A rental firm places delivery robots in hotels. It needs an upright indoor robot that takes two guests' orders on one trip, rides the lift by itself and opens to each guest only their own order. Units move between hotels, get hit by luggage, leaned on and wiped down wet, and drinks leak in them. Night staff must be able to push a dead one out of a lift without power. The firm's own people change scuffed covers and batteries on site with hand tools.

Its charging docks are already installed. They touch two level strips on the robot's rear, 90 × 12 mm, centred 108 mm (minus) and 132 mm (plus) above the floor, and give 29.4 V at 5 A.

The maker is a sheet-metal and assembly shop. It has no welders, and can pay for at most 20 moulds and dies.

| Target | Value |
|---|---|
| Yearly volume | 2,000 |
| Works cost | €3,500 at most |
| Width × depth × height | 480 × 550 × 1,100 mm at most |
| Empty mass | 50 kg at most, a two-person lift |
| Payload | two closed bays, 5 kg each, for a box 210 wide, 280 deep, 200 high |
| Speed | 1 m/s at least |
| Stop on power failure, laden, level floor | within 0.8 m |
| Ramp | climb and hold 1 in 12, laden |
| Floor | 30 mm lift gaps; 10 mm sills and hollows |
| Running time | 9 h at a mean 50 W |
| Standing on a slope | 10°, laden, any direction |
| Guest leaning on the top's edge | 250 N downward |
| Doors | open within 4 s; push a hand with 80 N at most |
| Spill in a bay | 0.5 litre held |
| Safety | ISO 13482 |

**Design reasoning**

### Loads on a tall, narrow body

I budget 44 kg empty, so 54 kg laden, or 530 N. A ramp of 1 in 12 pulls with 530 × 0.083 = 44 N. A body this tall and narrow needs its battery low and its floor contacts wide.

### Two bays, two doors, no spare height

| Choice | Option | At the brief's limits | Result |
|---|---|---|---|
| Bays | side by side | 2 × 210 + 2 × 70 for doors and skin = 560 mm wide | over 480 |
| | one behind the other | 2 × 280 = 560 mm deep | over 550 |
| | stacked | 420 mm wide | chosen |
| Doors | hinged | one leaf swings 200 mm or more into the guest's doorway | exposed to luggage |
| | both slide up | upper door's top at 933 + 280 = 1,213 mm | over 1,100 |
| | slide past each other | no added height | chosen |
| Floor contacts | two wheels and one caster | axle in the middle, to turn on the spot: tipping lever 72 mm at best | too narrow |
| | two wheels and four casters | caster pivots 126 mm off the middle | chosen |

The lower door rises behind the upper one; the upper door sinks in front of the lower. One opens at a time. At the middle, the upper door's ribs clear the lower door's skin by 2.5 mm.

### Keeping both tyres on the floor

Four casters on a rigid frame would lift a fixed drive wheel over a hollow. So each 165 mm hub motor is clamped to its own seat, which slides on two vertical 12 mm guides, 18 mm down and 20.5 mm up. Two springs give 2 × 1.49 N/mm × 22 mm = 66 N; with the axle's own 38 N, each tyre carries 104 N. In a 10 mm hollow it keeps 74 N.

The ramp needs 44 / 2 × 0.0825 = 1.8 N m a wheel; the motors are rated 8 N m. Grip needed is 44 / 208 = 0.21. Geared motors 100 mm long would leave 94 mm between them; hub motors leave room for a 140 mm wide battery at the lowest point.

Spring-applied brakes of 4 N m hold 2 × 4 / 0.0825 = 97 N; 3 N m would hold 73 N, and let the laden robot roll on 10°, which pulls with 92 N. From 1.2 m/s, laden, they stop in 1.2² / (2 × 1.80) = 0.40 m, or about 0.42 m with the wheels' inertia, plus 0.12 m for 0.1 s of delay. Drop sensors see the floor about 0.9 m ahead of the front casters. A quarter-turn knob, sunk in the tail, frees both brakes by cable.

### Driving and locking the doors

| Item | Needed | Given |
|---|---|---|
| Torque at the shaft | 50 N × 9.55 mm = 0.48 N m | 20 W worm gearmotor |
| Power at 100 mm/s | 5 W | 6.7 W at one-third efficiency |
| 8 mm cross shaft | 0.48 N m | about 5 MPa in torsion |

The shaft drives a belt on each side, so the door can't rack. The worm holds the door without power and is the bay's lock. Each door's steel carrier rides on two shared profile rails. The lower door has a second carrier 200 mm higher; the upper door's foot is hooked into channels in the edge strips. Safety edges on sill and roof reverse a closing door.

### Frame without welds, skin within 20 tools

Bottom plate, deck and cabin floor stack on hexagon posts; four extruded uprights carry the roof. The frame is screwed together, with clinched nuts in the sheet.

Thermoformed covers would need cheaper tools, but trimming and glued bosses on 2,000 sets a year. The cost aim decides for injection moulding. It also decides that one side panel, alike at top and bottom, serves both sides, and that each diffuser serves front and rear. That makes 16 moulds and two extrusion dies.

| Pieces | Material | Process and what it asks |
|---|---|---|
| Base shells, waist tray, sill, panels, doors, cap, liners, collar | ABS | moulded; draft, walls of 2 to 3 mm |
| Diffusers; drip trays | PC; PP | moulded |
| Belt clamps; contact block | PA6-GF30; PA6-GF30 V0 | moulded |
| Bottom plate, cabin floor, axle caps | S355 | laser cut; plate bent, caps tapped |
| Deck, hatch, battery cover, carriers, shell and motor brackets | DC01 | laser cut, bent where needed |
| Shelf, roof, fascia, apron, cheeks, scanner bracket | 5052-H32 | laser cut, bent where needed |
| Uprights, edge strips | 6063-T6 | extruded; constant section |
| Axle seats | 6061-T6 | milled from one side |
| Posts, pegs | 11SMnPb30 | turned from hexagon bar |
| Cross shafts | stainless 303 | ground, flats milled |
| Springs; bump stops | spring steel; natural rubber | coiled; cut from tube |
| Contact bars; boards | brass C260; FR4 | laser cut, nickel plated; etched |

### Seeing out, keeping drinks in

The scanner looks out of a slot between base and cabin. It shares a bracket with the depth camera, 2.5 mm clear of every cover, so a knocked cover needn't shift their aim.

Each bay has a lift-out tray, 28 mm deep. At 14 mm it would hold only about 0.2 litre round a watertight box of full size; the higher rim adds 1.4 × 270 = 380 cm³. Behind it come a lip on the fascia, a foam seal, and a waist tray with dams round posts and cable ways and two drains over the wheel wells.

### Bought parts and cables

Bought: hub motors with brakes, casters, guides, ball bushings, rails, belts, gearmotors, battery (25.2 V, 20 Ah), wheel driver, computer, screen and sensors. The main trunk climbs the right side to the space under the cap. Slack lets the cap lift 180 mm and each base shell stand 200 mm off while its leads are unplugged.

### Assembly and service

1. Casters, contacts, driver, guides and sprung axles go on the bottom plate.
2. Battery cover, posts, deck with boards and scanner, battery and hatch follow.
3. The cabin floor with uprights and waist tray is bolted on, then the shelf.
4. Fascia and both liners slide in as one unit; cheeks, rails, roof, door drives and doors follow.
5. Panels, cap and base shells close it.

The front shell comes off with six screws, two of them reached from below, the rear with four. The battery drops out below after four screws, so two people lay the robot on its back in a padded cradle from the service kit (still to be built), which leaves the dock strips free, and strap it in so it can't fall on anyone.

### Check against the brief

| Target | Verdict |
|---|---|
| 2,000 a year; no welding; 20 tools | met for welds and tools: none, and 18; assembly time for 2,000 a year to be worked out |
| €3,500 | not costed, which must be done before release; served by moulded covers, the shared side panel and shared diffusers |
| Size | met: 420 × 491 × 978 mm, of 480 × 550 × 1,100 |
| Mass | met on budget: 44 kg of 50; the wider base and bumpers must be added in |
| Bays | box fits: tray floor about 230 × 295 mm flat, 223 mm clear above the tray's rim; 5 kg to be load-tested |
| Speed | met: 1.2 m/s for 1 m/s; the motors' 1,200°/s would give 1.7 |
| Stop | met on dry floor, with a grip of 97 / 208 = 0.47: about 0.54 m of 0.8; wet stone to be tested |
| Ramp | met: 97 N holds 44 N, and 8 N m a wheel climbs on 1.8 |
| Lift gap | to be tested; needs about 84 N, grip at 0.5 gives 104 N |
| Sills | to be tested at a roll; missed from rest: about 168 N needed, so it must back off for a run-up, which the controller takes for a collision until bumpers replace its sensing by jolt and current |
| Hollows | met for the tyres: 74 N left; a caster in a steep-edged hollow climbs out as over a sill, to be tested |
| Running time | met when new: 504 Wh / 50 W = 10 h; under 9 h once more than a tenth of the capacity has gone, so the pack must grow, or the firm be asked to change it that early |
| 10° slope | missed: tipping to be tested, estimated at 12° nose down, but 12 × 104 / 153 = 8° sideways with the casters turned inward; needs, for 10.5°, caster pivots 30 mm further out on a base 480 mm wide; facing up or down, the brakes' 97 N hold 530 × sin 10° = 92 N; both pass by only 5%, on a budgeted weight and an estimated angle, and the tyres must grip at 92 / 208 = 0.44, so the new base must be weighed and tilted |
| Leaning guest | missed: with the casters turned inward, 250 × 0.101 = 25 N m against (432 - 208) × 0.104 = 23 with the springs' push, so the far casters lift; the wider base gives 250 × 0.071 = 18 against 224 × 0.134 = 30; cap's strength to be tested |
| Doors | open in 2.8 s; 50 N plus about 15 N of door weight = 65 N, impact to be tested |
| Spill | met standing: about 1.9 litres in an empty tray, and about 0.6 litre round a watertight box of full size; missed round such a box nose down on the ramp, where the level shifts by 0.083 × 325 = 27 mm: the front rim must rise; on the move to be tested |
| Dock strips | met: 108 and 132 mm |
| Hand release; on-site battery change | to be tested; from rest in a lift gap, the front casters need a push of 84 / 161 = 0.52 of their load, which the push itself raises, so one above 0.153 / 0.52 = 0.29 m lifts the rear casters: a push point below that, or larger casters, must be drawn |
| Lifts by itself | to be tested; the lift radio's link must be agreed for each hotel |
| Own order only | one door opens at a time; force to break a locked one open to be tested |
| Luggage knocks; wet wiping | to be tested |
| ISO 13482 | not shown: needs the risk assessment, the stop functions' performance levels and the bumpers; then to be tested |

Weak spots that remain:

- A sideways push at the cap tips the empty robot at about 432 × 0.126 / 0.955 = 57 N; the springs lower that, and so do casters turned inward. The narrow footprint costs that. The wider base gives 71 N, but with the springs' push and casters turned inward its far casters lift at 224 × 0.134 / 0.955 = 31 N; the risk assessment must show whether that is enough; if not, ballast must be added, as far as the 50 kg allow.
- Going down a 1 in 12 ramp, the brakes alone need about 1.0 m from full speed, delay included, so the controller keeps to 1 m/s there, for about 0.73 m.
- In a hard stop the laden robot keeps its casters down, as the brakes' 97 N stay under 530 × tan 12° = 113 N. Empty, about 113 × 224 / 322 = 79 N lifts the rear ones, so hard stops must be tested for tipping; if it tips, the front casters must move further forward.
- There is no bumper; contact is sensed by a jolt or by wheel current. Front and rear need pressure-sensitive ones that cut the drive; the dock strips must still stand further out than the rear one. The robot rolls on after the touch, so the bumpers' travel and the speed near people have to be worked out together.
- The doors overlap but have no seal; they need one, or proof that wiping water drains off.

Next; the model below has neither the wider base nor the bumpers, and all four hold up its release:

1. Redraw the base with bumpers; tilt, lean on and push it.
2. Test hard stops for tipping, set speeds near people.
3. Build the cradle.
4. Try sills.

design.py (build123d, millimetres) builds the pieces and their assembly, and ends with product, the parts list, where each made piece names the folder of its shop programs. Its other words: bodies: what moves as one, the first standing still; joins: how the copies of a body hold; joints: a tree, each at 0 in the pose drawn; stops: copies that meet at the end of a range; couples: gears, screws, belts and cables; rolls: how it runs on the floor; springs: their two ends; cables: drawn only; order: each copy with the way it comes from, and how far; show: about six seconds of the product at work; along: threaded on before the wire is fixed; carries: the load of its use; yearly: how many are made in a year; spec: the ratings, loads, sizes and flows of such a product; drives: what moves each axis; tools: tool points with their payload. Part 1 of 4:

FILE: design.py
"""Two-bay hotel delivery robot: a differential-drive base under a cabin with two sliding doors."""

import functools
import math

from build123d import *


# ---------------------------------------------------------------- sizes
# Plan of the base; the cabin's outline is an inset of it
HALF_W, HALF_D, CORNER_R, SIDE_R, END_R = 210, 245, 80, 2400, 1500
WALL, THIN_WALL, RIB, DRAFT, SEAM = 3, 2.5, 1.5, 0.6, 0.5
CABIN_INSET = 5

# Base shells
SKIRT_Z, SHOULDER_Z, FRONT_TOP_Z, REAR_SHOULDER_Z, REAR_TOP_Z, SHOULDER_INSET = 38, 216, 228, 198, 210, 5.5
SHOULDER_R, BRIM_R = 10, 4  # blends under the shoulder, and along the shells' top edge and the waist's front lip
SHELL_SKEW = 25  # the sides are widest beyond the seam, for draft
BUTTON_Z, DISH_D, DISH_FLOOR_D, DISH_DEPTH, BUTTON_D = 161, 52, 36, 8, 25
SONAR_X, SONAR_Z, SONAR_D = 13, 205, 14
REAR_SONAR_X, REAR_SONAR_Y, REAR_SONAR_Z = 45, 244.4, 184
KNOB_Z, KNOB_D, KNOB_GAP, KNOB_SHAFT_D, KNOB_CASE, KNOB_SCREW_X = 176, 30, 2.5, 10, (54, 34, 30), 21  # frees the brakes by hand
LIGHT = [(78, 161), (187, 161), (194, 182), (91, 182)]
SCOOP, SCOOP_DEPTH = [(45, 120), (215, 120), (215, 185), (89, 185)], 3.5
SIDE_SCREW_X, SIDE_SCREW_Y, SIDE_SCREW_Z, SINK_D = 209.7, -10, (80, 211), 9
LEDGE_X, LEDGE_Y = 40, -208
LAMP_X, LAMP_Y, LAMP_Z, LAMP_PITCH = 128, -214, 149, 60
LENS_FLANGE, LENS_FLANGE_X = 1.6, 165
REAR_SCREW_X, REAR_SCREW_Z = 72, (104, 136)
CONTACT_Z, CONTACT_W, CONTACT_H, CONTACT_DEPTH, BLOCK_SCREW_X = 120, 110, 50, 21, 46
BAR_L, BAR_W, BAR_T, BAR_PITCH, BAR_STUD_X = 90, 12, 3, 24, 26
TERMINAL_T, TERMINAL_D, TERMINAL_L = 0.8, 5, 16

# Waist
KEEL_FRONT_Y, KEEL_SIDE_Y, KEEL_REAR_Y = -130, 32, 125
FRONT_SLOT_Z, REAR_SLOT_Z, SILL_Z, THRESHOLD = 251, 242, 279, 2.5
LIDAR_D, LIDAR_BASE, LIDAR_PITCH, LIDAR_Z, COLLAR_D = 76, 60, 46, 178, 100
SENSOR_GAP = 2.5  # scanner and depth camera stand on the chassis, this far from every cover
LIDAR_Y = KEEL_FRONT_Y - SEAM - SENSOR_GAP - LIDAR_D / 2
JACK_Y, JACK_Z, PORT_Y, PORT_Z, PORT_L, PORT_H = -30, 262, 70, 252, 22, 7
TRAY_SCREWS = [(s * x, y) for x, y in ((150, -195), (182, -70), (150, 195)) for s in (-1, 1)]
SILL_SCREWS = [(-60, -195), (60, -195)]
SILL_EDGE_H, SILL_EDGE_INSET, SILL_LEAD = 4, 23, (185.5, -166)
CAMERA, CAMERA_Y, CAMERA_Z, CAMERA_SCREW_X, CAMERA_TAB_W, NOSE_RIM = (70, 14, 10), -214, 233.5, 22, 56, 4
DROP_X, DROP_Y, DROP_TILT, DROP_SPLAY, DROP_RELIEF = {-1: 96, 1: 55}, {-1: 174, 1: 188}, {-1: 74, 1: 60}, {-1: 6, 1: 20}, {-1: 36, 1: 14}  # front and rear
DROP_SENSOR, DROP_LIFT, DROP_SCREW_X, DROP_HOOD_H, DROP_EYE_D = (32, 12, 7), 9, 11, 6, 8
DAM_H, DAM_T, DRAIN_D, DRAINS = 8, 1.8, 8, [(-165, -100), (165, -100)]

# Cabin skin
JAMB_Y, STRIP_X, STRIP_T, SLOT_Z, REAR_SEAM_X = -160, 191, 3, 318, 135
PANEL_Z, PANEL_H = 595.5, 632
LOWER_DOOR = dict(half_w=190.5, half_d=230, corner=62)
LOWER_DOOR_Z, LOWER_DOOR_TOP, UPPER_DOOR_Z, UPPER_DOOR_TOP = 282, 575, 568, 933
STRIP_PORT, STRIP_PORT_D, STRIP_PORT_WALL, STRIP_ACCESS_D = (-2, 15.8), 4.2, 1.6, 6
HOOK_GAP, HOOK_Z, DOOR_RETURN_GAP, DOOR_NOTCH_X, DOOR_NOTCH_Y = 1.2, range(603, 635, 8), 6, 143, -206
HOOK_X, HOOK_Y = STRIP_X - HOOK_GAP, JAMB_Y + STRIP_T + HOOK_GAP
BROW_X = (174, 194)  # where the upper door's top edge steps down to the sides
CAP_Z, CAP_TOP, HEIGHT = 912, 955, 978
HUMP_W, HUMP_Y, HUMP_R, HUMP_FLANK, HUMP_PEAK_Y, HUMP_SLOPE, HUMP_TAIL_SLOPE = 286, (-165, 226), 50, 36, 110, 2.5, 9
SCREEN_Y, SCREEN_GLASS, SCREEN_MODULE, SCREEN_T, GLASS_T = -30, (246, 166), (229, 149), 9, 1.2  # a 10.1 inch 16:10 panel
RECESS_Y, RECESS_Z, RECESS_W, RECESS_ROOM, RECESS_PITCH, SWITCH_D = 186, 950, 150, 35, 46, 16
CAP_SCREWS = [(s * x, y) for x, y in ((110, -200), (165, 170)) for s in (-1, 1)]
PANEL_SCREWS = [(s * 185.5, y) for y in (-120, 135) for s in (-1, 1)]
STAY_Y, STAY_AF, STAY_L = (30, 120), 7, 40
PEG_L, PEG_PIN = 15, 6
REAR_PANEL_SLOT_L = 5

# Chassis
CASTER_X, CASTER_Y, CASTER_D, CASTER_W, CASTER_TRAIL, CASTER_TURN = 126, 175, 65, 52, 22, 15
CASTER_H, CASTER_PITCH = 85, 46
FLOOR_SENSOR_Y, FLOOR_SENSOR_Z, FLOOR_SENSOR_D, FLOOR_SENSOR_L = -206, 28, 18, 72
PLATE_T, PLATE_Z, WELL_X, WELL_Y, NOSE_Y, TAIL_Y, TAIL_W, TAIL_TOP = 3, 44, 140, 106, -222, 222, 170, 148
WELL_TOP, WING_TOP = PLATE_Z + PLATE_T, CASTER_H + PLATE_T
WHEEL_X, WHEEL_D, WHEEL_W, ROTOR_D, AXLE_D, AXLE_FLATS, AXLE_L = 170, 165, 46, 130, 17, 14, 68
AXLE_Z = WHEEL_D / 2
SEAT_X, SEAT_W, SEAT_L, SEAT_H, AXLE_CAP_L, AXLE_CAP_T = 125, 30, 144, 25, 45, 8
AXLE_BOLTS = [(x, y) for x in (-8, 8) for y in (-15, 15)]
GUIDE_Y, GUIDE_D, GUIDE_TAP, BUMP_D, BUMP_L, BUFFER_D = 45, 12, 16, 20, 5.5, 20
SLIDER_D, SLIDER_L, SLIDER_FLANGE, SLIDER_PITCH, SLIDER_SINK = 21, 57, (26, 42, 6), 32, 4.1  # an LMH12LUU ball bushing
SPRING_D, SPRING_WIRE, SPRING_COILS, SPRING_FREE = 27, 2, 7, 74
POST_AF, POST_L, POST_STUD, POST_TAP = 17, 106.5, 13, 18
POSTS = [(x, y) for y in (-88, 88) for x in (-76, 76)]
SHEET_T, DECK_Z = 2, WELL_TOP + POST_L
DECK_TOP = DECK_Z + SHEET_T
BATTERY_W, BATTERY_L, BATTERY_H, PAD_T, COVER_T, COVER_SCREW_X = 140, 120, 85, 2, 1.5, 84
COVER_SCREWS = [(s * COVER_SCREW_X, 0) for s in (-1, 1)]
HATCH, HATCH_SCREWS = (186, 152), [(x, y) for y in (-40, 40) for x, _ in COVER_SCREWS]
LEAD_BAY, HATCH_LAP = (58, 91), 6
DRIVER_Y, DRIVER_HOLES = 157, [(x, y) for y in (-30, 30) for x in (-60, 60)]
BRACKET_X, BRACKET_FOOT_X, BRACKET_FOOT_Y, STANDOFF_L = 196.7, 182, 128, 10
LIDAR_FEET = [(x, y) for y in (-18, 18) for x in (-48, 48)]
GROMMET_D, DECK_GROMMETS, TRUNK, SERVICE_GROMMET, SWITCH_GROMMET = 25, [(0, 97), (0, -122)], (170, 5), (-170, PORT_Y), (145, -25)
SOCKET_WAY, CAMERA_WAY, LEAD_X, LEAD_Z = (-170, JACK_Y), (-TRUNK[0], TRUNK[1]), 97, 104
BRAKE_GROMMETS = [(s * 86, -44) for s in (-1, 1)]
BOARD_T, BOARD_EDGE = 1.6, 4.5
POWER_BOARD, POWER_AT = (130, 96), (0, 30)
CONTROL_BOARD, CONTROL_AT = (120, 76), (0, -64)
DOOR_BOARD, DOOR_BOARD_AT = (110, 80), (100, 100)
LIGHT_BOARD, LIGHT_HOLE_Y, LIGHT_PLUG, LED_Y, LED_PITCH = (80, 40), -14, (0, -12), 8, 8.5
POWER_PLUGS = {"battery": (-48, 30), "drive": (48, 30), "dock": (-58, 8), "socket": (-58, -31), "trunk": (57, -20), "link": (31, -42),
               "left brake": (-8, -42), "right brake": (4, -42), "knob": (-40, -43)}
CONTROL_PLUGS = {"link": (-12, 32), "driver": (-42, 32), "trunk": (40, 32), "scanner": (0, -32), "floor": (-38, -32),
                 "front left sonar": (-18, -32), "front right sonar": (18, -32), "rear left sonar": (-18, -14), "rear right sonar": (18, -14),
                 "button": (38, -32), "front left": (-54, -8), "front right": (54, -8), "rear left": (-54, 8), "rear right": (54, 8),
                 "front left drop": (-54, -20), "front right drop": (54, -20), "rear left drop": (-54, 20), "rear right drop": (54, 20)}
DOOR_PLUGS = {"upper motor": (-34, -34), "lower motor": (-13, -34), "power": (48, -12), "data": (49, 14), "computer": (-49, 0), "stop": (-34, 34), "release": (-18, 34),
              **{f"switch {k + 1}": (4 + 14 * (k // 2), -25 - 9 * (k % 2)) for k in range(6)}}

# Cabin frame and bays
FLOOR_Z, FLOOR_INSET, SHELF_TOP, ROOF_Z, ROOF_INSET = DECK_TOP + POST_L, 11, 620, 905, 13
FLOOR_TOP, ROOF_TOP = FLOOR_Z + PLATE_T, ROOF_Z + PLATE_T
UPRIGHT, FRONT_UPRIGHT, REAR_UPRIGHT = 20, (153, -143), (110, 200)
UPRIGHTS = [(s * x, y) for x, y in (FRONT_UPRIGHT, REAR_UPRIGHT) for s in (-1, 1)]
RAIL_Z, RAIL_L, RAIL_PITCH, SHELF_SCREW_Z = 585, 630, 25, 606
RAIL_SCREW_Z = [RAIL_Z + 5 * RAIL_PITCH * k for k in range(-2, 3)]
LINER_W, LINER_H, LINER_DEPTH, LINER_R, LINER_DRAFT, LINER_Z = 284, 256, 338, 20, 1, (407, 762)
LINER_FOOT, LINER_FLANGE, LINER_BOSS_L, LINER_SCREW_Z, HEAD_SCREW_X, FOOT_SCREW_X = 14, 4, 13, 134.5, (-90, 0, 90), (-65, 0, 65)
LINER_SCREWS = [(x, LINER_SCREW_Z) for x in HEAD_SCREW_X] + [(x, -LINER_SCREW_Z) for x in FOOT_SCREW_X]
SEAL_W, SEAL_T, SEAL_GAP, SEAL_RISE = 4, 1.5, 1, 40  # squeezed by a third
APRON_W, APRON_Y, APRON_LIP, APRON_FLANGE = 278, -196, 12, 22
LINER_PADS, LINER_PAD_H = [(-50, 71), (50, 71)], 18
ROOF_EDGE_W, ROOF_EDGE_H, ROOF_LEAD, SPEAKER_AT = 8, 5, (185, -170), (-46, 195)
DRIP_W, DRIP_L, DRIP_H, DRIP_T, DRIP_R, DRIP_COVE, BAY_LIP = 274, 328, 28, 1.5, 22, (13, 9), 6
FASCIA_X, FASCIA_SCREWS = 177.5, [(-140, -175), (140, -175)]
COMPUTER_AT, COMPUTER_HOLES = (-85, 85), [(x, y) for y in (-52, 52) for x in (-58, 58)]

# Door drives: HTD 3M belts, MGN12H rails
TRAVEL, UPPER_CARRIER_Z, LOWER_CARRIER_Z, CARRIER_H, CARRIER_Y, CARRIER_REAR_Y = 280, 877, 337, 32, -204, -40
HEAD_CARRIER_Z, HEAD_CARRIER_REAR_Y = LOWER_CARRIER_Z + 200, -127  # the lower door's second carrier
CHEEK_X = FRONT_UPRIGHT[0] + UPRIGHT / 2
RAIL_X = CHEEK_X + PLATE_T
CARRIAGE_H, CARRIAGE_PITCH = 13, 20
BLADE_X = RAIL_X + CARRIAGE_H
DOOR_SCREWS = [(x, z) for z in (-9, 9) for x in (-110, 110)]
SHAFT_D, SHAFT_L, SHAFT_Z, SHAFT_FLAT, UPPER_BELT_Y, LOWER_BELT_Y = 8, 368, 929, 0.5, -100, -65
PULLEY_TEETH, BELT_PITCH, PULLEY_D, BELT_W, BELT_T, BELT_L, BELT_X = 20, 3, 18.3, 6, 1.3, 1335, 172.5
IDLER_Z = SHAFT_Z - (BELT_L - PULLEY_TEETH * BELT_PITCH) / 2
BELT_RUN = (PULLEY_D + BELT_T) / 2
CLAMP_BOSS_X, CLAMP_BOSS_Y, CLAMP_BOSS_D, STOP_D, STOP_H, BEARING_D = 7, 9, 6, 10, 10, 16
UPPER_CLAMP_Y, LOWER_CLAMP_Y = UPPER_BELT_Y - BELT_RUN - CLAMP_BOSS_X, LOWER_BELT_Y + BELT_RUN + CLAMP_BOSS_X
STOP_GAP = CLAMP_BOSS_Y + (CLAMP_BOSS_D + STOP_D) / 2
DOOR_ENDS = [(UPPER_CLAMP_Y, UPPER_CARRIER_Z, 1), (UPPER_CLAMP_Y, UPPER_CARRIER_Z - TRAVEL, -1),
             (LOWER_CLAMP_Y, LOWER_CARRIER_Z, -1), (LOWER_CLAMP_Y, LOWER_CARRIER_Z + TRAVEL, 1)]
DOOR_STOPS = [(y, z + way * STOP_GAP) for y, z, way in DOOR_ENDS]
END_SWITCHES = [((UPPER_BELT_Y + LOWER_BELT_Y) / 2, z + way * CARRIER_H / 4) for y, z, way in DOOR_ENDS]
MOTOR_X, GEARBOX_W, GEARBOX_HOLES = 70, 26, [(y, z) for z in (-8, 8) for y in (-12, 32)]
MOTOR_FEET, MOTOR_L, MOTOR_SLOT, SWITCH_L, SHAFT_CHAMFER = [(-28, -11), (-28, 26)], 108, 2, 22, 0.6

# Clearance holes, and the holes for self-clinching parts
CLEAR = {3: 3.4, 4: 4.5, 5: 5.5, 6: 6.6, 8: 9}
CLINCH = {4: (5.4, 7.9, 2), 6: (8.7, 11, 4)}  # shank, body, height
STANDOFF = {3: 4.2, 4: 7.1}

X, Y, Z = Vector(1, 0, 0), Vector(0, 1, 0), Vector(0, 0, 1)
SIDES = (-1, 1)
STANDING = (Align.CENTER, Align.CENTER, Align.MIN)
HANGING = (Align.CENTER, Align.CENTER, Align.MAX)
FAR = 1000


# ---------------------------------------------------------------- features
def facing(at, way, across=None):
    """The place at a point whose z points this way."""
    return Plane(at, x_dir=across, z_dir=way).location


def tan(degrees):
    return math.tan(math.radians(degrees))


def box(x0, x1, y0, y1, z0, z1, mode=Mode.ADD):
    """A block between limits."""
    with Locations(((x0 + x1) / 2, (y0 + y1) / 2, (z0 + z1) / 2)):
        Box(abs(x1 - x0), abs(y1 - y0), abs(z1 - z0), mode=mode)


def rounds(points, way, d, length, mode=Mode.ADD, draft=0):
    """Round bosses that run this way from each point, and grow by their draft."""
    with Locations(*[facing(p, way) for p in points]):
        if draft:
            Cone(d / 2, d / 2 + length * tan(draft), length, align=STANDING, mode=mode)
        else:
            Cylinder(d / 2, length, align=STANDING, mode=mode)


def holes(points, way, d, depth, draft=0):
    rounds(points, way, d, depth, Mode.SUBTRACT, draft)


def pilots(points, way, d, depth):
    """Cored holes for tapping screws."""
    holes(points, way, d + 0.1, depth, draft=-0.5)


def level(points, z):
    return [(x, y, z) for x, y in points]


def shifted(points, by):
    return [(x + by[0], y + by[1]) for x, y in points]


def corners(width, length):
    return [(x * width / 2, y * length / 2) for y in SIDES for x in SIDES]


def board_holes(size):
    return corners(size[0] - 2 * BOARD_EDGE, size[1] - 2 * BOARD_EDGE)


def outline(points, radius=0):
    """A polygon, with all its corners rounded."""
    with BuildSketch() as sketch:
        with BuildLine():
            Polyline(*points, close=True)
        make_face()
        if radius:
            fillet(sketch.vertices(), radius)
    face = sketch.face()
    return face if face.normal_at().Z > 0 else -face


def mirrored(points):
    """The right half of an outline, and its left half."""
    return [*points, *[(-x, y) for x, y in reversed(points)]]


def oblong(width, length, radius):
    return outline([(-width / 2, -length / 2), (width / 2, -length / 2), (width / 2, length / 2), (-width / 2, length / 2)], radius)


def turned(points):
    """A body of revolution about z from its (radius, z) outline."""
    with BuildPart() as body:
        revolve(Plane.XZ * outline(points), Axis.Z)
    return body.part


def folded(points, t):
    """The section of sheet along a centre line, with an inside radius of one thickness."""
    line = [Vector(*p) for p in points]
    ways = [(b - a).normalized() for a, b in zip(line, line[1:])]
    lefts = [Z.cross(w) for w in (ways[0], *ways, ways[-1])]
    mitres = [(a + b) * (t / 2 / (1 + a.dot(b))) for a, b in zip(lefts, lefts[1:])]
    section = outline([p + m for p, m in zip(line, mitres)] + [p - m for p, m in zip(line, mitres)][::-1])
    for p, m, a, b in zip(line[1:], mitres[1:], ways, ways[1:]):
        inward = m * math.copysign(1, a.cross(b).Z)
        for corner, radius in ((p + inward, t), (p - inward, 2 * t)):
            section = section.fillet_2d(radius, [section.vertices().sort_by_distance(corner)[0]])
    return section


def plan(inset=0, half_w=HALF_W, half_d=HALF_D, corner=CORNER_R):
    """The robot's plan: four bowed sides and four round corners."""
    side, end = Vector(half_w - SIDE_R, 0), Vector(0, half_d - END_R)
    a, b, apart = SIDE_R - corner, END_R - corner, (end - side).length
    along, way = (a * a - b * b + apart * apart) / (2 * apart), (end - side).normalized()
    centre = side + way * along + Z.cross(way) * math.sqrt(a * a - along * along)
    p, q = (centre + (centre - c).normalized() * (corner - inset) for c in (side, end))
    with BuildSketch() as sketch:
        with BuildLine():
            for s in SIDES:
                ThreePointArc((s * p.X, -p.Y), (s * (half_w - inset), 0), (s * p.X, p.Y))
                ThreePointArc((-q.X, s * q.Y), (0, s * (half_d - inset)), (q.X, s * q.Y))
                for t in SIDES:
                    RadiusArc((s * p.X, t * p.Y), (s * q.X, t * q.Y), -s * t * (corner - inset))
        make_face()
    face = sketch.face()
    return face if face.normal_at().Z > 0 else -face


def band(*levels, **shape):
    """A solid through the plan at each (height, inset)."""
    with BuildPart() as body:
        loft([Pos(0, 0, z) * plan(inset, **shape) for z, inset in levels], ruled=True)
    return body.part


def tapered(plane, width, length, radius, height, draft):
    """A round-cornered block on a plane, which grows by its draft as it rises."""
    grow = abs(height) * tan(draft)
    with BuildPart() as body:
        loft([plane * oblong(width, length, radius),
              plane.offset(height) * oblong(width + 2 * grow, length + 2 * grow, radius and radius + grow)], ruled=True)
    return body.part


def rib(crest, way, along, length, height, thickness=RIB):
    """A drafted rib, from the middle of its crest toward its root."""
    return tapered(Plane(crest, x_dir=along, z_dir=way), length, thickness, 0, height, DRAFT)


def fins(half, z, thickness):
    """A pair of level ribs of this plan, which thicken toward -y."""
    ys = [y for _, y in half]
    with BuildPart() as pair:
        for s in SIDES:
            extrude(Plane.XY.offset(z) * outline([(s * x, y) for x, y in half]), 3, both=True)
        add(rib((0, max(ys) + 1, z), -Y, X, FAR, max(ys) - min(ys) + 2, thickness), mode=Mode.INTERSECT)
    return pair.part


def wells(points, way, d, length):
    """Screw wells that open this way, from the outside of their floors."""
    rounds(points, way, d + 4, length, draft=1)


def well_holes(points, way, d, screw):
    holes([Vector(p) + way * THIN_WALL for p in points], way, d, 60, draft=1)
    holes(points, way, CLEAR[screw], THIN_WALL)


# ---------------------------------------------------------------- base shells
def shell_band(*levels):
    return Pos(0, SHELL_SKEW) * band(*levels, half_d=HALF_D + SHELL_SKEW)


def shell_top(z):
    """The top of a base shell falls toward its end, for draft."""
    return Plane((0, 0, z), x_dir=X, z_dir=(0, -tan(DRAFT), 1))


def shouldered(wall, shoulder, top):
    with BuildPart() as body:
        add(shell_band((0, wall), (shoulder - wall / 4, wall), (top - wall / 4, wall + SHOULDER_INSET)))
        fillet(body.edges().filter_by(lambda e: abs(e.center().Z - shoulder + wall / 4) < 0.01), SHOULDER_R - wall)
        split(bisect_by=shell_top(top - wall - 0.1), keep=Keep.BOTTOM)
        fillet(body.faces().sort_by(Axis.Z)[-1].edges(), max(BRIM_R - wall, 1))
    return body.part


def keel_rear(inset, way=1):
    """The rear of the keel in plan: from each side at 45 degrees to a cross wall."""
    y, x = KEEL_REAR_Y - inset, HALF_W - CABIN_INSET + KEEL_SIDE_Y - inset * math.sqrt(2)
    return outline([(u, way * v) for u, v in mirrored([(x - y, y), (x + 20, -20), (x + 20, -300)])])


def scoop(side, wall):
    """The hollow round a light strip: deepest at its top, it runs out downward and round the corner."""
    (_, bottom), _, (_, top), _ = SCOOP
    edge = outline([(side * x, z) for x, z in SCOOP])
    with BuildPart() as body:
        extrude(Plane.XZ.offset(150) * (Face(edge.outer_wire().offset_2d(0.8 * wall, Kind.INTERSECTION)) if wall else edge), 100, dir=-Y)
        loft([Pos(0, SHELL_SKEW, z) * plan(wall, HALF_W + 2.5, HALF_D + SHELL_SKEW - depth)
              for z, depth in ((bottom - 4, -0.4), (top + 4, SCOOP_DEPTH))], ruled=True, mode=Mode.SUBTRACT)
    return body.part


@functools.cache
def shell_body(wall, rear=False):
    """A base shell as a solid, so far under its skin. Both shells are drawn with their ends toward -y."""
    with BuildPart() as body:
        add(shouldered(wall, SHOULDER_Z, FRONT_TOP_Z))
        if rear:
            extrude(keel_rear(wall, -1), FRONT_TOP_Z + 1, mode=Mode.INTERSECT)
            add(shouldered(wall, REAR_SHOULDER_Z, REAR_TOP_Z))
        for s in SIDES:
            add(scoop(s, wall), mode=Mode.SUBTRACT)
    return body.part


def light_window(side, grow=0):
    """The outline of a light strip, drawn through the shell from the front; it widens inward, for draft."""
    edge = outline([(side * x, z) for x, z in LIGHT], 2).outer_wire()
    with BuildPart() as body:
        loft([Plane.XZ.offset(depth) * Face(edge.offset_2d(grow + (HALF_D - depth) * tan(DRAFT))) for depth in (170, HALF_D + 5)], ruled=True)
    return body.part


def lamp_bosses():
    return [(s * LAMP_X + x * LAMP_PITCH / 2, LAMP_Y, LAMP_Z) for s in SIDES for x in SIDES]


def shell_half(rear, fittings):
    """What both base shells have: skin, light windows, and bosses for the light boards."""
    with BuildPart() as inside:
        add(fittings)
        rounds(lamp_bosses(), -Y, 6, 40, draft=DRAFT)
        add(shell_body(WALL - 1, rear), mode=Mode.INTERSECT)
    with BuildPart() as shell:
        add(shell_body(0, rear))
        add(shell_body(WALL, rear), mode=Mode.SUBTRACT)
        box(-FAR, FAR, -FAR, -SEAM / 2, SKIRT_Z, FAR, Mode.INTERSECT)
        add(inside.part)
        for s in SIDES:
            add(light_window(s), mode=Mode.SUBTRACT)
        for at in lamp_bosses():
            pilots([at], -Y, 2.3, 19 if abs(at[0]) < LAMP_X else 12)
    return shell.part


def dish(grow):
    with BuildPart() as body:
        with Locations(facing((0, -HALF_D + DISH_DEPTH + grow, BUTTON_Z), -Y)):
            Cone((DISH_FLOOR_D + grow) / 2, (DISH_D + 3 * grow) / 2 + 1, DISH_DEPTH + grow + 1, align=STANDING)
    return body.part


SONARS = [(s * SONAR_X, -HALF_D, SONAR_Z) for s in SIDES]
REAR_SONARS = [(s * REAR_SONAR_X, -REAR_SONAR_Y, REAR_SONAR_Z) for s in SIDES]
CAMERA_ROOM = (CAMERA[0] / 2 + SENSOR_GAP, CAMERA_Y - CAMERA[2] - SENSOR_GAP)
COLLAR_BORE = LIDAR_D + 2 * SENSOR_GAP
SHELL_SIDE_HOLES = [((s * SIDE_SCREW_X, SIDE_SCREW_Y, z), -s * X) for z in SIDE_SCREW_Z for s in SIDES]
SHELL_LEDGE_HOLES = [(s * LEDGE_X, LEDGE_Y, CASTER_H - WALL - 1) for s in SIDES]


def shell_opening(rear):
    """The top of a shell is open under the keel, and round scanner and depth camera"""
    front = [CAMERA_ROOM, (COLLAR_BORE / 2 + 1, LIDAR_Y - 10), (COLLAR_BORE / 2 + 2, KEEL_FRONT_Y + 8), (188, KEEL_FRONT_Y + 8), (190, 1)]
    with BuildPart() as opening:
        extrude(Plane.XY.offset(SHOULDER_Z + 2) * outline(mirrored([(190, 1), (189, -KEEL_SIDE_Y), (106, 10 - KEEL_REAR_Y)] if rear else front)), 50)
    return opening.part


def sonar_bosses(points):
    rounds([Vector(p) + Y * 12 for p in points], -Y, SONAR_D + 4, 12, draft=DRAFT)


def sonar_holes(points):
    holes([Vector(p) - Y for p in points], Y, SONAR_D + 0.1, 20, draft=DRAFT)


def front_shell_moulding():
    with BuildPart() as fittings:
        add(dish(WALL))
        sonar_bosses(SONARS)
        for s in SIDES:  # ledges under the bottom plate
            add(rib((s * LEDGE_X, LEDGE_Y + 10, CASTER_H - 1.2), -Y, X, 26, 50, 2))
    with BuildPart() as shell:
        add(shell_half(False, fittings.part))
        add(dish(0), mode=Mode.SUBTRACT)
        holes([(0, -HALF_D, BUTTON_Z)], Y, BUTTON_D + 0.2, 20)
        sonar_holes(SONARS)
        add(shell_opening(False), mode=Mode.SUBTRACT)
    return shell.part


def make_front_shell():
    with BuildPart() as shell:
        add(front_shell_moulding())
        for at, way in SHELL_SIDE_HOLES:
            with Locations(facing(at, -way)):
                CounterSinkHole(CLEAR[4] / 2, SINK_D / 2, 2 * WALL, 90)
            holes([at], -way, SINK_D, 1)
        holes(SHELL_LEDGE_HOLES, Z, CLEAR[4], 6)
    return shell.part


REAR_WELLS = [(s * REAR_SCREW_X, -TAIL_Y, z) for z in REAR_SCREW_Z for s in SIDES]


def make_rear_shell():
    with BuildPart() as fittings:
        wells(REAR_WELLS, -Y, 9, 30)
        sonar_bosses(REAR_SONARS)
    with BuildPart() as shell:
        add(shell_half(True, fittings.part))
        for z in (110, 160):  # tongues reach behind the front shell and keep the seam flush
            add(fins([(204, 8), (206.3, 8), (206.4, -SEAM / 2), (208, -SEAM / 2), (203.5, -125), (202.6, -125)], z, RIB))
        well_holes(REAR_WELLS, -Y, 9, 4)
        sonar_holes(REAR_SONARS)
        holes([(0, -HALF_D, KNOB_Z)], Y, KNOB_D + 2 * KNOB_GAP, 2 * WALL)
        add(tapered(Plane.XZ.offset(230).shift_origin((0, -230, CONTACT_Z)), CONTACT_W + 1, CONTACT_H + 1, 8.5, 20, 0), mode=Mode.SUBTRACT)
        add(shell_opening(True), mode=Mode.SUBTRACT)
    return shell.part


def behind_lens(flange):
    """What lies behind a lens; its outer end is cut blunt."""
    with BuildPart() as room:
        add(shell_body(WALL + flange))
        extrude(Plane.YZ * outline([(-208.5, 149), (-184, 192), (-150, 192), (-150, 149)]), HALF_W, both=True)
    return room.part


def diffuser(side):
    """The lens that fills a light window, with a glue flange behind the shell."""
    with BuildPart() as flange:
        add(light_window(side, 2))
        extrude(outline(mirrored([(LENS_FLANGE_X - 0.5, -HALF_D), (LENS_FLANGE_X, -200)])), FAR, mode=Mode.INTERSECT)
        add(shell_body(WALL), mode=Mode.INTERSECT)
    with BuildPart() as lens:
        add(light_window(side, -0.15))
        add(shell_body(0.3), mode=Mode.INTERSECT)
        add(flange.part)
        add(behind_lens(LENS_FLANGE), mode=Mode.SUBTRACT)
    return lens.part


def make_right_diffuser():
    return diffuser(1)


def make_left_diffuser():
    with BuildPart() as lens:
        mirror(diffuser(1), Plane.YZ)
    return lens.part


def collar_body(wall, leg):
    """Half a cone round the scanner, drawn out rearward to the keel."""
    r, top = COLLAR_D / 2 - 1.15 * wall, 12 - wall
    with BuildPart() as body:
        revolve(Plane.XZ * outline([(0, 0), (r, 0), (r - top * tan(30), top), (0, top)]), -Axis.Z, 180)
        extrude(Plane.XZ * outline(mirrored([(r, 0), (r - top * tan(30), top)])), leg, dir=Y)
    return body.part


def make_scanner_collar():
    """Trim only: it comes off with the front shell, past scanner and depth camera. A low rim round the camera ties its two cheeks together."""
    leg, x, nose = KEEL_FRONT_Y - LIDAR_Y - 1, COLLAR_BORE / 2, LIDAR_Y - CAMERA_ROOM[1]
    with BuildPart() as collar:
        add(collar_body(0, leg))
        extrude(Pos(0, -(nose + NOSE_RIM) / 2) * oblong(2 * (x + NOSE_RIM), nose + NOSE_RIM, 2 * NOSE_RIM), 2)
        add(collar_body(2, leg), mode=Mode.SUBTRACT)
        extrude(oblong(COLLAR_BORE, 2 * nose, NOSE_RIM), 20, mode=Mode.SUBTRACT)
    return collar.part


# ---------------------------------------------------------------- waist
KEEL_Z = FRONT_TOP_Z + SEAM
ENDS, HANDS = {"front": -1, "rear": 1}, {"left": -1, "right": 1}
# Two drop sensors look out of each slot, and see the floor 920 ahead of the casters and 400 behind them. On the plan each looks along y; aimed, along -z
DROP_PLANS = {t: [Pos(s * DROP_X[t], t * DROP_Y[t], slot + DROP_LIFT) * Rot(0, 0, 90 - 90 * t - s * t * DROP_SPLAY[t]) for s in SIDES] for t, slot in zip(SIDES, (FRONT_SLOT_Z, REAR_SLOT_Z))}
DROP_EYES = [Plane(at * Rot(DROP_TILT[t], 0, 0)) for t in SIDES for at in DROP_PLANS[t]]
DROP_SCREWS = [(s * DROP_SCREW_X, 0) for s in SIDES]
DROP_HOLES = [(eye.from_local_coords(p), eye.z_dir, d) for eye in DROP_EYES for points, d in (([(0, 0)], DROP_EYE_D), (DROP_SCREWS, CLEAR[3])) for p in points]


def drop_hood(wall, end):
    """A wedge-shaped hollow in the roof of a slot; the sensor is screwed to the back of its steep face, which aims it"""
    with BuildPart() as hood:
        with Locations(Rot(DROP_TILT[end], 0, 0) * Pos(0, DROP_HOOD_H + wall, wall)):
            Box(2 * DROP_SENSOR[0], 30, 80, align=(Align.CENTER, Align.MAX, Align.MAX))
        add(tapered(Plane.XY.offset(15), DROP_SENSOR[0] + 2 * wall, 180, 0, -35, 1), mode=Mode.INTERSECT)
    return hood.part


@functools.cache
def tray_body(wall):
    """The waist as a solid: a band with a keel under it, between the two sensor slots."""
    bottom, top = KEEL_Z + wall, SILL_Z + wall
    with BuildPart() as rear_slot:
        box(-FAR, FAR, 0, FAR, 0, REAR_SLOT_Z + wall)
        loft([Pos(0, 0, z) * keel_rear(wall + inset) for z, inset in ((KEEL_Z - 5, 0.4), (REAR_SLOT_Z + 5, 0))], ruled=True, mode=Mode.SUBTRACT)
    with BuildPart() as body:
        extrude(Plane((0, 0, top), x_dir=X, z_dir=-Z) * plan(CABIN_INSET + wall), top - bottom, taper=DRAFT)
        add(rear_slot.part, mode=Mode.SUBTRACT)
        y = KEEL_FRONT_Y + wall
        extrude(Plane.YZ * outline([(-FAR, 200), (y + 1, 200), (y, FRONT_SLOT_Z + wall), (-FAR, FRONT_SLOT_Z + wall)]), FAR, both=True, mode=Mode.SUBTRACT)
        fillet(body.edges().filter_by(GeomType.CIRCLE).filter_by(lambda e: abs(e.center().Z - FRONT_SLOT_Z - wall) < 0.01), BRIM_R - wall)
        for end in SIDES:
            with Locations(*DROP_PLANS[end]):
                add(drop_hood(wall, end), mode=Mode.SUBTRACT)
    return body.part


def tray_ports():
    """The holes for the charging socket and the service port."""
    with BuildPart() as ports:
        rounds([(-195, JACK_Y, JACK_Z)], -X, 8.2, 100)
        add(tapered(Plane((-195, PORT_Y, PORT_Z), x_dir=Y, z_dir=-X), PORT_L, PORT_H, 3, 100, 0))
    return ports.part


def tray_moulding():
    with BuildPart() as bosses:
        rounds(level(TRAY_SCREWS, FLOOR_Z), -Z, 6, FLOOR_Z - KEEL_Z, draft=DRAFT)
        add(tray_body(WALL / 2), mode=Mode.INTERSECT)
    with BuildPart() as tray:
        add(tray_body(0))
        add(tray_body(WALL), mode=Mode.SUBTRACT)
        add(bosses.part)
        for x, y in TRAY_SCREWS:
            floor = FRONT_SLOT_Z if y < KEEL_FRONT_Y else KEEL_Z if y < KEEL_SIDE_Y else REAR_SLOT_Z
            pilots([(x, y, FLOOR_Z)], -Z, 2.3, min(FLOOR_Z - floor - WALL, 18))
        # A dam stands round each post and cable way, so that a spill leaves only by the drains, which drip through the wheel wells to the floor
        for points, d in ((POSTS, POST_AF + 5), ([TRUNK, SOCKET_WAY, CAMERA_WAY], GROMMET_D + 2)):
            rounds(level(points, KEEL_Z + WALL + DAM_H), -Z, d + 2 * DAM_T, DAM_H + 1, draft=DRAFT)
            holes(level(points, KEEL_Z), Z, d, WALL + DAM_H, draft=DRAFT)
        holes(level(DRAINS, KEEL_Z), Z, DRAIN_D, WALL)
        add(tray_ports(), mode=Mode.SUBTRACT)
    return tray.part


def make_waist_tray():
    with BuildPart() as tray:
        add(tray_moulding())
        for at, way, d in DROP_HOLES:
            holes([at], way, d, WALL)
    return tray.part


SILL_INSET, SILL_TOP = CABIN_INSET + WALL + SEAM, SILL_Z + THRESHOLD - SILL_EDGE_H


def sill_body(wall):
    return band((FLOOR_TOP + 3 - 4 * wall, SILL_INSET + wall), (SILL_TOP - wall, SILL_INSET + wall + 0.2))


def make_sill():
    screws, (x, y) = level(SILL_SCREWS, FLOOR_TOP), SILL_LEAD
    with BuildPart() as sill:
        add(sill_body(0))
        add(sill_body(THIN_WALL), mode=Mode.SUBTRACT)
        box(-FAR, FAR, JAMB_Y - SEAM, FAR, 0, FAR, Mode.SUBTRACT)
        box(x - 2.5, x + 2.5, y - 3, JAMB_Y, 0, FAR, Mode.SUBTRACT)  # for the safety edge's lead
        for x in FOOT_SCREW_X:  # for the heads of the liner's screws
            box(x - 4.5, x + 4.5, JAMB_Y - 4, JAMB_Y, 0, FAR, Mode.SUBTRACT)
        wells(screws, Z, 9, SILL_TOP - 1.5 - FLOOR_TOP)
        well_holes(screws, Z, 9, 4)
    return sill.part


# ---------------------------------------------------------------- cabin skin
def cabin_body(wall, z0=-FAR / 2, z1=FAR / 2, **shape):
    return band((z0, wall), (z1, wall), **shape) if shape else band((z0, CABIN_INSET + wall), (z1, CABIN_INSET + wall))


TAB_Z = ROOF_TOP - PANEL_Z


def side_panel_moulding():
    with BuildPart() as ribs:
        for y in (-110, *STAY_Y):  # two of these bear on the stays
            add(rib((SHELF_X + STAY_L + STOP_H, y, 0), X, Z, PANEL_H - 60, 12))
        for z in (-200, 0, 200):
            add(rib((195, 0, z), X, Y, 220, 12))
        for _, y in PANEL_SCREWS[::2]:
            for s in SIDES:
                add(rib((178.5, y, s * (TAB_Z + THIN_WALL / 2)), X, Y, 22, 25, 2.3))
        add(cabin_body(WALL / 2), mode=Mode.INTERSECT)
    with BuildPart() as panel:
        add(cabin_body(0, -PANEL_H / 2, PANEL_H / 2))
        add(cabin_body(WALL), mode=Mode.SUBTRACT)
        box(REAR_SEAM_X, FAR, JAMB_Y + STRIP_T, FAR, -FAR, FAR, Mode.INTERSECT)
        add(ribs.part)
    return panel.part


def make_side_panel():
    """Alike at top and bottom, so that it serves the other side upside down."""
    with BuildPart() as panel:
        add(side_panel_moulding())
        holes(level(PANEL_SCREWS[1::2], -PANEL_H / 2), Z, CLEAR[4], PANEL_H)
    return panel.part


# Behind its lip the edge strip is a channel: it guides the upper door's hooks, backs the side panel, and narrows the carriers' slot to 6.3
EDGE_STRIP = [(0, 0), (8.6, 0), (8.8, STRIP_T), (5.7, STRIP_T), (5.7, 13), (-7.2, 13), (-7.2, 2.5), (-5.4, 2.5), (-5.4, 11), (4.2, 11), (4.2, STRIP_T), (0, STRIP_T)]
STRIP_NOTCH = [(20, -0.3), (-0.3, -0.3), (-0.3, 10.7), (-5.1, 10.7), (-5.1, 2.2), (-7.5, 2.2), (-7.5, 19.8), (20, 19.8)]
STRIP_L = PANEL_Z + PANEL_H / 2 - FLOOR_TOP - PEG_L
STRIP_Z = FLOOR_TOP + PEG_L + STRIP_L / 2
STRIP_PEGS = [(s * (STRIP_X + STRIP_PORT[0]), JAMB_Y + STRIP_PORT[1]) for s in SIDES]
STRIP_ACCESS = [(10, FRONT_UPRIGHT[1] - CARRIAGE_PITCH / 2 - JAMB_Y, s * (UPPER_CARRIER_Z + t * CARRIAGE_PITCH / 2 - STRIP_Z)) for s in SIDES for t in SIDES]


def strip_section():
    with BuildSketch() as section:
        add(outline(EDGE_STRIP, 0.4))
        with Locations(STRIP_PORT):
            Circle(STRIP_PORT_D / 2 + STRIP_PORT_WALL)
            Circle(STRIP_PORT_D / 2, mode=Mode.SUBTRACT)
            Rectangle(STRIP_PORT_D / 2, STRIP_PORT_D, align=(Align.CENTER, Align.MIN), mode=Mode.SUBTRACT)
    return section.face()


def make_edge_strip():
    """Its port stands on a peg and its head is keyed in the roof. Alike at both ends, with holes for the key of the upper carriage's screws."""
    with BuildPart() as strip:
        extrude(strip_section(), STRIP_L / 2, both=True)
        holes(STRIP_ACCESS, -X, STRIP_ACCESS_D, 20)
    return strip.part


REAR_PANEL_WELLS = [(s * REAR_UPRIGHT[0], REAR_UPRIGHT[1] + UPRIGHT / 2, z - PANEL_Z) for z in RAIL_SCREW_Z[::2] for s in SIDES]
REAR_PANEL_SLOTS = REAR_PANEL_WELLS[:2] + REAR_PANEL_WELLS[-2:]


def make_rear_panel():
    with BuildPart() as fittings:
        wells(REAR_PANEL_WELLS, Y, 8, 35)
        for x in (-75, 75):
            add(rib((x, 228, 0), Y, Z, PANEL_H - 40, 12))
        for z in (-130, 130):
            add(rib((0, 230, z), Y, X, 150, 12))
        add(cabin_body(WALL / 2), mode=Mode.INTERSECT)
    with BuildPart() as panel:
        add(cabin_body(0, -PANEL_H / 2, PANEL_H / 2))
        add(cabin_body(WALL), mode=Mode.SUBTRACT)
        box(SEAM - REAR_SEAM_X, REAR_SEAM_X - SEAM, 0, FAR, -FAR, FAR, Mode.INTERSECT)
        add(fittings.part)
        well_holes(REAR_PANEL_WELLS, Y, 8, 3)
        # The round middle holes locate the panel; upright slots at top and bottom take up its shrinkage
        with BuildSketch(*[facing(p, Y, Z) for p in REAR_PANEL_SLOTS]):
            SlotOverall(REAR_PANEL_SLOT_L, CLEAR[3])
        extrude(amount=THIN_WALL, mode=Mode.SUBTRACT)
        with BuildSketch(Plane.XZ.offset(-HALF_D)):  # vents
            with Locations((0, -265), (0, 265)), GridLocations(60, 9, 2, 5):
                SlotOverall(50, 3.5)
        extrude(amount=12, mode=Mode.SUBTRACT)
    return panel.part


def door_bosses(z):
    return [(x, CARRIER_Y, z + dz) for x, dz in DOOR_SCREWS]


def brow(gap):
    """Seen from the front: the upper door, or with a gap its notch in the cap."""
    side = PANEL_Z + PANEL_H / 2 + gap
    half = [(FAR, UPPER_DOOR_Z), (FAR, side), (BROW_X[1] + gap, side), (BROW_X[0] + gap, UPPER_DOOR_TOP + gap)]
    with BuildPart() as body:
        face = outline(mirrored(half))
        face = face.fillet_2d(12, face.vertices().group_by(Axis.Y)[-1])
        extrude(Plane.XZ.offset(1 - JAMB_Y) * face, 100, dir=-Y)
    return body.part


def make_upper_door():
    with BuildPart() as fittings:
        rounds(door_bosses(UPPER_CARRIER_Z), -Y, 8, 40, draft=DRAFT)
        for x in (-60, 0, 60):
            add(rib((x, -232.5, 735), -Y, Z, 310, 8))
        add(cabin_body(WALL / 2, 0, FAR), mode=Mode.INTERSECT)
    with BuildPart() as door:
        add(cabin_body(0, 0, FAR))
        add(cabin_body(WALL, 0, FAR), mode=Mode.SUBTRACT)
        add(brow(0), mode=Mode.INTERSECT)
        add(fittings.part)
        # Hooks grow from a pad; they run in the slots beside the lower door, and catch in the edge strips' channels
        back = [(198, JAMB_Y - 1), (194, -184), (186.5, -198)]
        for s in SIDES:
            pad = outline([(s * x, y) for x, y in [(186.3, -195.5), (193.5, -179), (196.3, JAMB_Y - 1), *back]])
            extrude(Plane.XY.offset(HOOK_Z[0] - 3) * pad, HOOK_Z[-1] - HOOK_Z[0] + 6)
        for z in HOOK_Z:
            add(fins([(187, -151), (193.8, -151), (194, HOOK_Y), (HOOK_X, HOOK_Y), (HOOK_X, JAMB_Y - 1), *back], z, 2))
        pilots(door_bosses(UPPER_CARRIER_Z), -Y, 3.3, 28)
    return door.part


def lower_door_body(wall):
    """The lower door as a solid: a shallow box, whose top and bottom reach back toward the fascia."""
    back = Plane((0, JAMB_Y - 1, (LOWER_DOOR_Z + LOWER_DOOR_TOP) / 2), x_dir=X, z_dir=-Y)
    with BuildPart() as body:
        add(cabin_body(wall, 0, FAR, **LOWER_DOOR))
        add(tapered(back, FAR, LOWER_DOOR_TOP - LOWER_DOOR_Z - 2 * wall, 0, 80, -1), mode=Mode.INTERSECT)
    return body.part


def lower_door_notch():
    """The door's top is open in front of the bays, to beyond the carriers' line: it rises clear of all that the upper door has shut over"""
    with BuildPart() as notch:
        extrude(Plane.XY.offset(LOWER_DOOR_TOP - 2 * THIN_WALL) * outline(mirrored([(DOOR_NOTCH_X, DOOR_NOTCH_Y), (DOOR_NOTCH_X + 5, JAMB_Y + 20)]), 4), 50)
    return notch.part


def make_lower_door():
    bosses = door_bosses(LOWER_CARRIER_Z) + door_bosses(HEAD_CARRIER_Z)
    with BuildPart() as fittings:
        rounds(bosses, -Y, 8, 30, draft=DRAFT)
        for x in (-90, 0, 90):
            add(rib((x, -218, (LOWER_DOOR_Z + LOWER_DOOR_TOP) / 2), -Y, Z, 275, 12))
        add(rib((0, -219, 430), -Y, X, 180, 12))
        add(lower_door_body(THIN_WALL / 2), mode=Mode.INTERSECT)
    with BuildPart() as door:
        add(lower_door_body(0))
        add(lower_door_body(THIN_WALL), mode=Mode.SUBTRACT)
        box(-BLADE_X - SHEET_T, BLADE_X + SHEET_T, JAMB_Y - DOOR_RETURN_GAP, JAMB_Y, 0, FAR, Mode.SUBTRACT)
        add(lower_door_notch(), mode=Mode.SUBTRACT)
        add(fittings.part)
        pilots(bosses, -Y, 3.3, 18)
    return door.part


HUMP_TOP = Plane((0, HUMP_PEAK_Y, HEIGHT), x_dir=X, z_dir=(0, -tan(HUMP_SLOPE), 1))
SCREEN = HUMP_TOP.shift_origin(HUMP_TOP.from_local_coords((0, SCREEN_Y - HUMP_PEAK_Y)))

@functools.cache
def cap_body(wall):
    """The cap as a solid, so far under its skin: rim, hump for the screen, and a bay for the stop button, which drains to the rear."""
    top, grow = CAP_TOP - wall, 10 * tan(HUMP_FLANK) - wall * tan(45 - HUMP_FLANK / 2)
    peak = (HUMP_PEAK_Y, HEIGHT - wall)
    crown = outline([(-300, 900), (300, 900), (300, peak[1] - (300 - peak[0]) * tan(HUMP_TAIL_SLOPE)), peak, (-300, peak[1] - (300 + peak[0]) * tan(HUMP_SLOPE))])
    with BuildPart() as hump:
        add(tapered(Plane((0, sum(HUMP_Y) / 2, top - 10)), HUMP_W + 2 * grow, HUMP_Y[1] - HUMP_Y[0] + 2 * grow, HUMP_R + grow, 40, -HUMP_FLANK))
        extrude(Plane.YZ * crown.fillet_2d(300 - wall, [crown.vertices().sort_by(Axis.Y)[-1]]), HALF_W, both=True, mode=Mode.INTERSECT)
        crest = [face for face in hump.faces() if face.normal_at().Z > 0.9]
        fillet([edge for face in crest for edge in face.edges() if sum(edge in other.edges() for other in crest) == 1], 7 - wall)
        box(-FAR, FAR, -FAR, FAR, 0, top - 1, Mode.SUBTRACT)
    with BuildPart() as body:
        add(band((CAP_Z - 5 * wall, CABIN_INSET + wall), (top, CABIN_INSET + wall + 0.7)))
        fillet(body.edges().group_by(Axis.Z)[-1], 4 - wall)
        add(hump.part)
        add(tapered(Plane((0, HALF_D, RECESS_Z - wall)), RECESS_W + 2 * wall, 2 * (HALF_D - RECESS_Y + RECESS_ROOM + wall), 12 + wall, 50, 3), mode=Mode.SUBTRACT)
    return body.part


def make_top_cap():
    screws = level(CAP_SCREWS, ROOF_TOP)
    with BuildPart() as valance:  # hides the top bay while the upper door is down
        add(band((ROOF_TOP + 1, ROOF_INSET + 0.5), (CAP_TOP - 1, ROOF_INSET)))
        add(band((ROOF_TOP, ROOF_INSET + 2), (CAP_TOP, ROOF_INSET + 2.5)), mode=Mode.SUBTRACT)
        extrude(Plane.YZ * outline([(JAMB_Y - 1, ROOF_TOP), (FAR, ROOF_TOP), (FAR, CAP_TOP), (JAMB_Y, CAP_TOP)]), HALF_W, both=True, mode=Mode.SUBTRACT)
    with BuildPart() as cap:
        add(cap_body(0))
        add(cap_body(WALL), mode=Mode.SUBTRACT)
        add(brow(1), mode=Mode.SUBTRACT)
        add(valance.part)
        wells(screws, Z, 10, CAP_TOP - 1 - ROOF_TOP)
        well_holes(screws, Z, 10, 4)
        extrude(SCREEN.offset(-GLASS_T) * oblong(*(v + 0.6 for v in SCREEN_GLASS), 8.3), 10, dir=Z, mode=Mode.SUBTRACT)
        extrude(SCREEN * oblong(*(v + 2 for v in SCREEN_MODULE), 2), 10, dir=-Z, mode=Mode.SUBTRACT)
        holes([(x, RECESS_Y, RECESS_Z) for x in (0, RECESS_PITCH)], -Z, SWITCH_D + 0.2, WALL)
    return cap.part


def liner_body(wall):
    """A bay as a solid, mouth on z = 0 and back toward +z; y is up."""
    with BuildPart() as body:
        add(tapered(Plane.XY, LINER_W - 2 * wall, LINER_H - 2 * wall, LINER_R - wall, LINER_DEPTH - wall, -LINER_DRAFT))
        fillet(body.edges().group_by(Axis.Z)[-1], 8 - wall)
    return body.part


def make_bay_liner():
    """The lower edge of its flange is its foot. The bosses stand proud of the flange, and set the squeeze of the seal."""
    with BuildPart() as liner:
        add(liner_body(0))
        extrude(Pos(0, -0.5) * oblong(LINER_W + 2 * LINER_FLANGE, LINER_H + 2 * LINER_FOOT - 1, 6), THIN_WALL)
        add(liner_body(THIN_WALL), mode=Mode.SUBTRACT)
        rounds(level(LINER_SCREWS, LINER_BOSS_L), -Z, 7, LINER_BOSS_L - 1, draft=DRAFT)
        rounds(level(LINER_SCREWS, 0), -Z, 7, SEAL_GAP)
        holes(level(LINER_SCREWS, -SEAL_GAP), Z, 2.9, LINER_BOSS_L + SEAL_GAP, draft=-0.5)
    return liner.part


def make_mouth_seal():
    """A foam strip on the liner's flange, along the floor and up both sides: with the fascia's lip it makes the bay a tub."""
    with BuildSketch() as strip:
        for grow, mode in ((SEAL_W - 1.5, Mode.ADD), (-1.5, Mode.SUBTRACT)):
            RectangleRounded(LINER_W + 2 * grow, LINER_H + 2 * grow, LINER_R + grow, mode=mode)
        with Locations((0, SEAL_RISE - LINER_H / 2)):
            Rectangle(FAR, FAR, align=(Align.CENTER, Align.MIN), mode=Mode.SUBTRACT)
    with BuildPart() as seal:
        extrude(strip.sketch, -SEAL_T)
    return seal.part


def drip_body(wall):
    """The tray as a solid. It fills the bay's floor from wall to wall: its sides follow the liner's draft, and are coved to lie in its corners."""
    def rim(z, inset):
        x, y = DRIP_W / 2 - inset, DRIP_L / 2 - inset
        return Pos(0, 0, z) * outline(mirrored([(x - inset * tan(LINER_DRAFT), -y), (x - (DRIP_L - inset) * tan(LINER_DRAFT), y)]), DRIP_R - inset)

    run, rise = DRIP_COVE
    with BuildPart() as body:
        loft([rim(wall, run + wall / 3), rim(rise + 0.55 * wall, 1 + 0.9 * wall), rim(DRIP_H + wall, wall)], ruled=True)
        fillet(body.edges().group_by(Axis.Z)[0], 5 - wall)
    return body.part


def make_drip_tray():
    with BuildPart() as tray:
        add(drip_body(0))
        add(drip_body(DRIP_T), mode=Mode.SUBTRACT)
    return tray.part


# ---------------------------------------------------------------- chassis
CASTERS = [(x * CASTER_X, y * CASTER_Y) for y in SIDES for x in SIDES]
CASTER_SCREWS = [p for at in CASTERS for p in shifted(corners(CASTER_PITCH, CASTER_PITCH), at)]
GUIDES = [(s * SEAT_X, t * GUIDE_Y) for s in SIDES for t in SIDES]
BRACKET_SCREWS = corners(2 * BRACKET_FOOT_X, 2 * BRACKET_FOOT_Y)
LEDGE_SCREWS = [p[:2] for p in SHELL_LEDGE_HOLES]
DRIVER_SCREWS = shifted(DRIVER_HOLES, (0, DRIVER_Y))
TAIL_SCREWS = [(x, TAIL_Y, z) for x, _, z in REAR_WELLS]
BLOCK_SCREWS = [(s * BLOCK_SCREW_X, TAIL_Y - PLATE_T, CONTACT_Z) for s in SIDES]
KNOB_HOLES = [(s * KNOB_SCREW_X, 0) for s in SIDES]
KNOB_SCREWS = [(x, TAIL_Y, KNOB_Z) for x, _ in KNOB_HOLES]


def with_lead_bay(width, length, lap):
    """The battery's plan, drawn out rearward under its plug and the loop of its lead."""
    x, y = LEAD_BAY
    return outline(mirrored([(width / 2, -length / 2), (width / 2, length / 2), (x + lap, length / 2), (x + lap, y + lap)]), 6)


def make_bottom_plate():
    """Low between the wheels for the battery, with a raised wing for each pair of casters and a tail for the contacts and the brakes' hand release."""
    low, high, y, tail = PLATE_Z + PLATE_T / 2, CASTER_H + PLATE_T / 2, WELL_Y - PLATE_T / 2, TAIL_Y - PLATE_T / 2
    section = folded([(NOSE_Y, high), (-y, high), (-y, low), (y, low), (y, high), (tail, high), (tail, KNOB_Z + KNOB_CASE[1] / 2)], PLATE_T)
    with BuildSketch() as top_view:
        add(plan(13))
        with Locations((0, TAIL_Y - 9)):
            Rectangle(FAR, 50, align=(Align.CENTER, Align.MIN), mode=Mode.SUBTRACT)
            Rectangle(TAIL_W, 20, align=(Align.CENTER, Align.MIN))
        with Locations((-WELL_X - 50, 0), (WELL_X + 50, 0)):  # wheel wells
            RectangleRounded(100, 2 * WELL_Y + 12, 2, mode=Mode.SUBTRACT)
    with BuildPart() as plate:
        extrude(Plane.YZ * section, HALF_W, both=True)
        extrude(top_view.sketch, 200, mode=Mode.INTERSECT)
        for points, d in ((POSTS, CLEAR[8]), (GUIDES, CLEAR[6]),
                          (COVER_SCREWS + BRACKET_SCREWS + LEDGE_SCREWS, CLINCH[4][0]), (CASTER_SCREWS, CLEAR[5]),
                          (DRIVER_SCREWS + HATCH_SCREWS, CLEAR[4]), ([(0, FLOOR_SENSOR_Y)], FLOOR_SENSOR_D + 0.5)):
            holes(level(points, 0), Z, d, 100)
        extrude(with_lead_bay(BATTERY_W + 3, BATTERY_L + 20, 0), WELL_TOP, mode=Mode.SUBTRACT)  # the battery comes out downward with its plug
        holes(TAIL_SCREWS, -Y, CLINCH[4][0], PLATE_T)
        holes(BLOCK_SCREWS, Y, 3.9, PLATE_T)
        holes(KNOB_SCREWS, -Y, CLEAR[4], PLATE_T)
        with BuildSketch(Plane.XZ.offset(-TAIL_Y)):  # the tail narrows between the rear sonars, and is slotted for the knob's shaft
            with Locations(*[(s * (KNOB_CASE[0] / 2 + PLATE_T + 50), TAIL_TOP + 50) for s in SIDES]):
                RectangleRounded(100, 100, 4)
            with Locations((0, KNOB_Z + 25)):
                SlotCenterToCenter(50, KNOB_SHAFT_D + 2, rotation=90)
        extrude(amount=PLATE_T, mode=Mode.SUBTRACT)
        extrude(Plane((0, TAIL_Y, CONTACT_Z), x_dir=X, z_dir=-Y) * oblong(70, 38, 4), PLATE_T, mode=Mode.SUBTRACT)
    return plate.part


# Each hub motor is clamped to a seat of its own, which slides straight up and down on two guides: each tyre follows the floor by itself, and torque doesn't change its load
GROOVE_W, GROOVE_H = AXLE_D + 0.2, AXLE_FLATS - 1
SEAT_Z, AXLE_CAP_Z = AXLE_Z + AXLE_FLATS / 2 - GROOVE_H, AXLE_Z - AXLE_FLATS / 2 - AXLE_CAP_T
SEAT_TOP, SLIDER_Z = SEAT_Z + SEAT_H, SEAT_Z - SLIDER_FLANGE[2]
SPRING_L, DROOP, BUMP = DECK_Z - SEAT_TOP, SLIDER_Z - WELL_TOP - BUMP_L, DECK_Z - BUMP_L - SLIDER_Z - SLIDER_L
SEAT_BORES, SLIDER_HOLES = [(0, s * GUIDE_Y) for s in SIDES], [(0, s * SLIDER_PITCH / 2) for s in SIDES]
SEAT_TAPS, SEAT_TAP, SEAT_CHAMFER = [p for at in SEAT_BORES for p in shifted(SLIDER_HOLES, at)], 10, 0.5


def make_axle_seat():
    """Its groove takes the upper flat of a motor's shaft, and is 1 shallower than the shaft so that the cap squeezes. A ball bushing stands in each bore."""
    with BuildPart() as seat:
        Box(SEAT_W, SEAT_L, SEAT_H, align=STANDING)
        Box(SEAT_W, GROOVE_W, GROOVE_H, align=STANDING, mode=Mode.SUBTRACT)
        holes(level(SEAT_BORES, 0), Z, SLIDER_D, SEAT_H)
        chamfer(seat.edges().filter_by(GeomType.CIRCLE).group_by(Axis.Z)[0], SEAT_CHAMFER)
        holes(level(AXLE_BOLTS, 0), Z, CLEAR[5], SEAT_H)
        holes(level(SEAT_TAPS, 0), Z, 4, SEAT_TAP)
        holes(level(SEAT_TAPS, 0), Z, 3.3, SEAT_TAP + 3)
    return seat.part


def make_axle_cap():
    with BuildPart() as cap:
        extrude(oblong(SEAT_W, AXLE_CAP_L, 3), AXLE_CAP_T)
        holes(level(AXLE_BOLTS, 0), Z, 5, AXLE_CAP_T)
    return cap.part
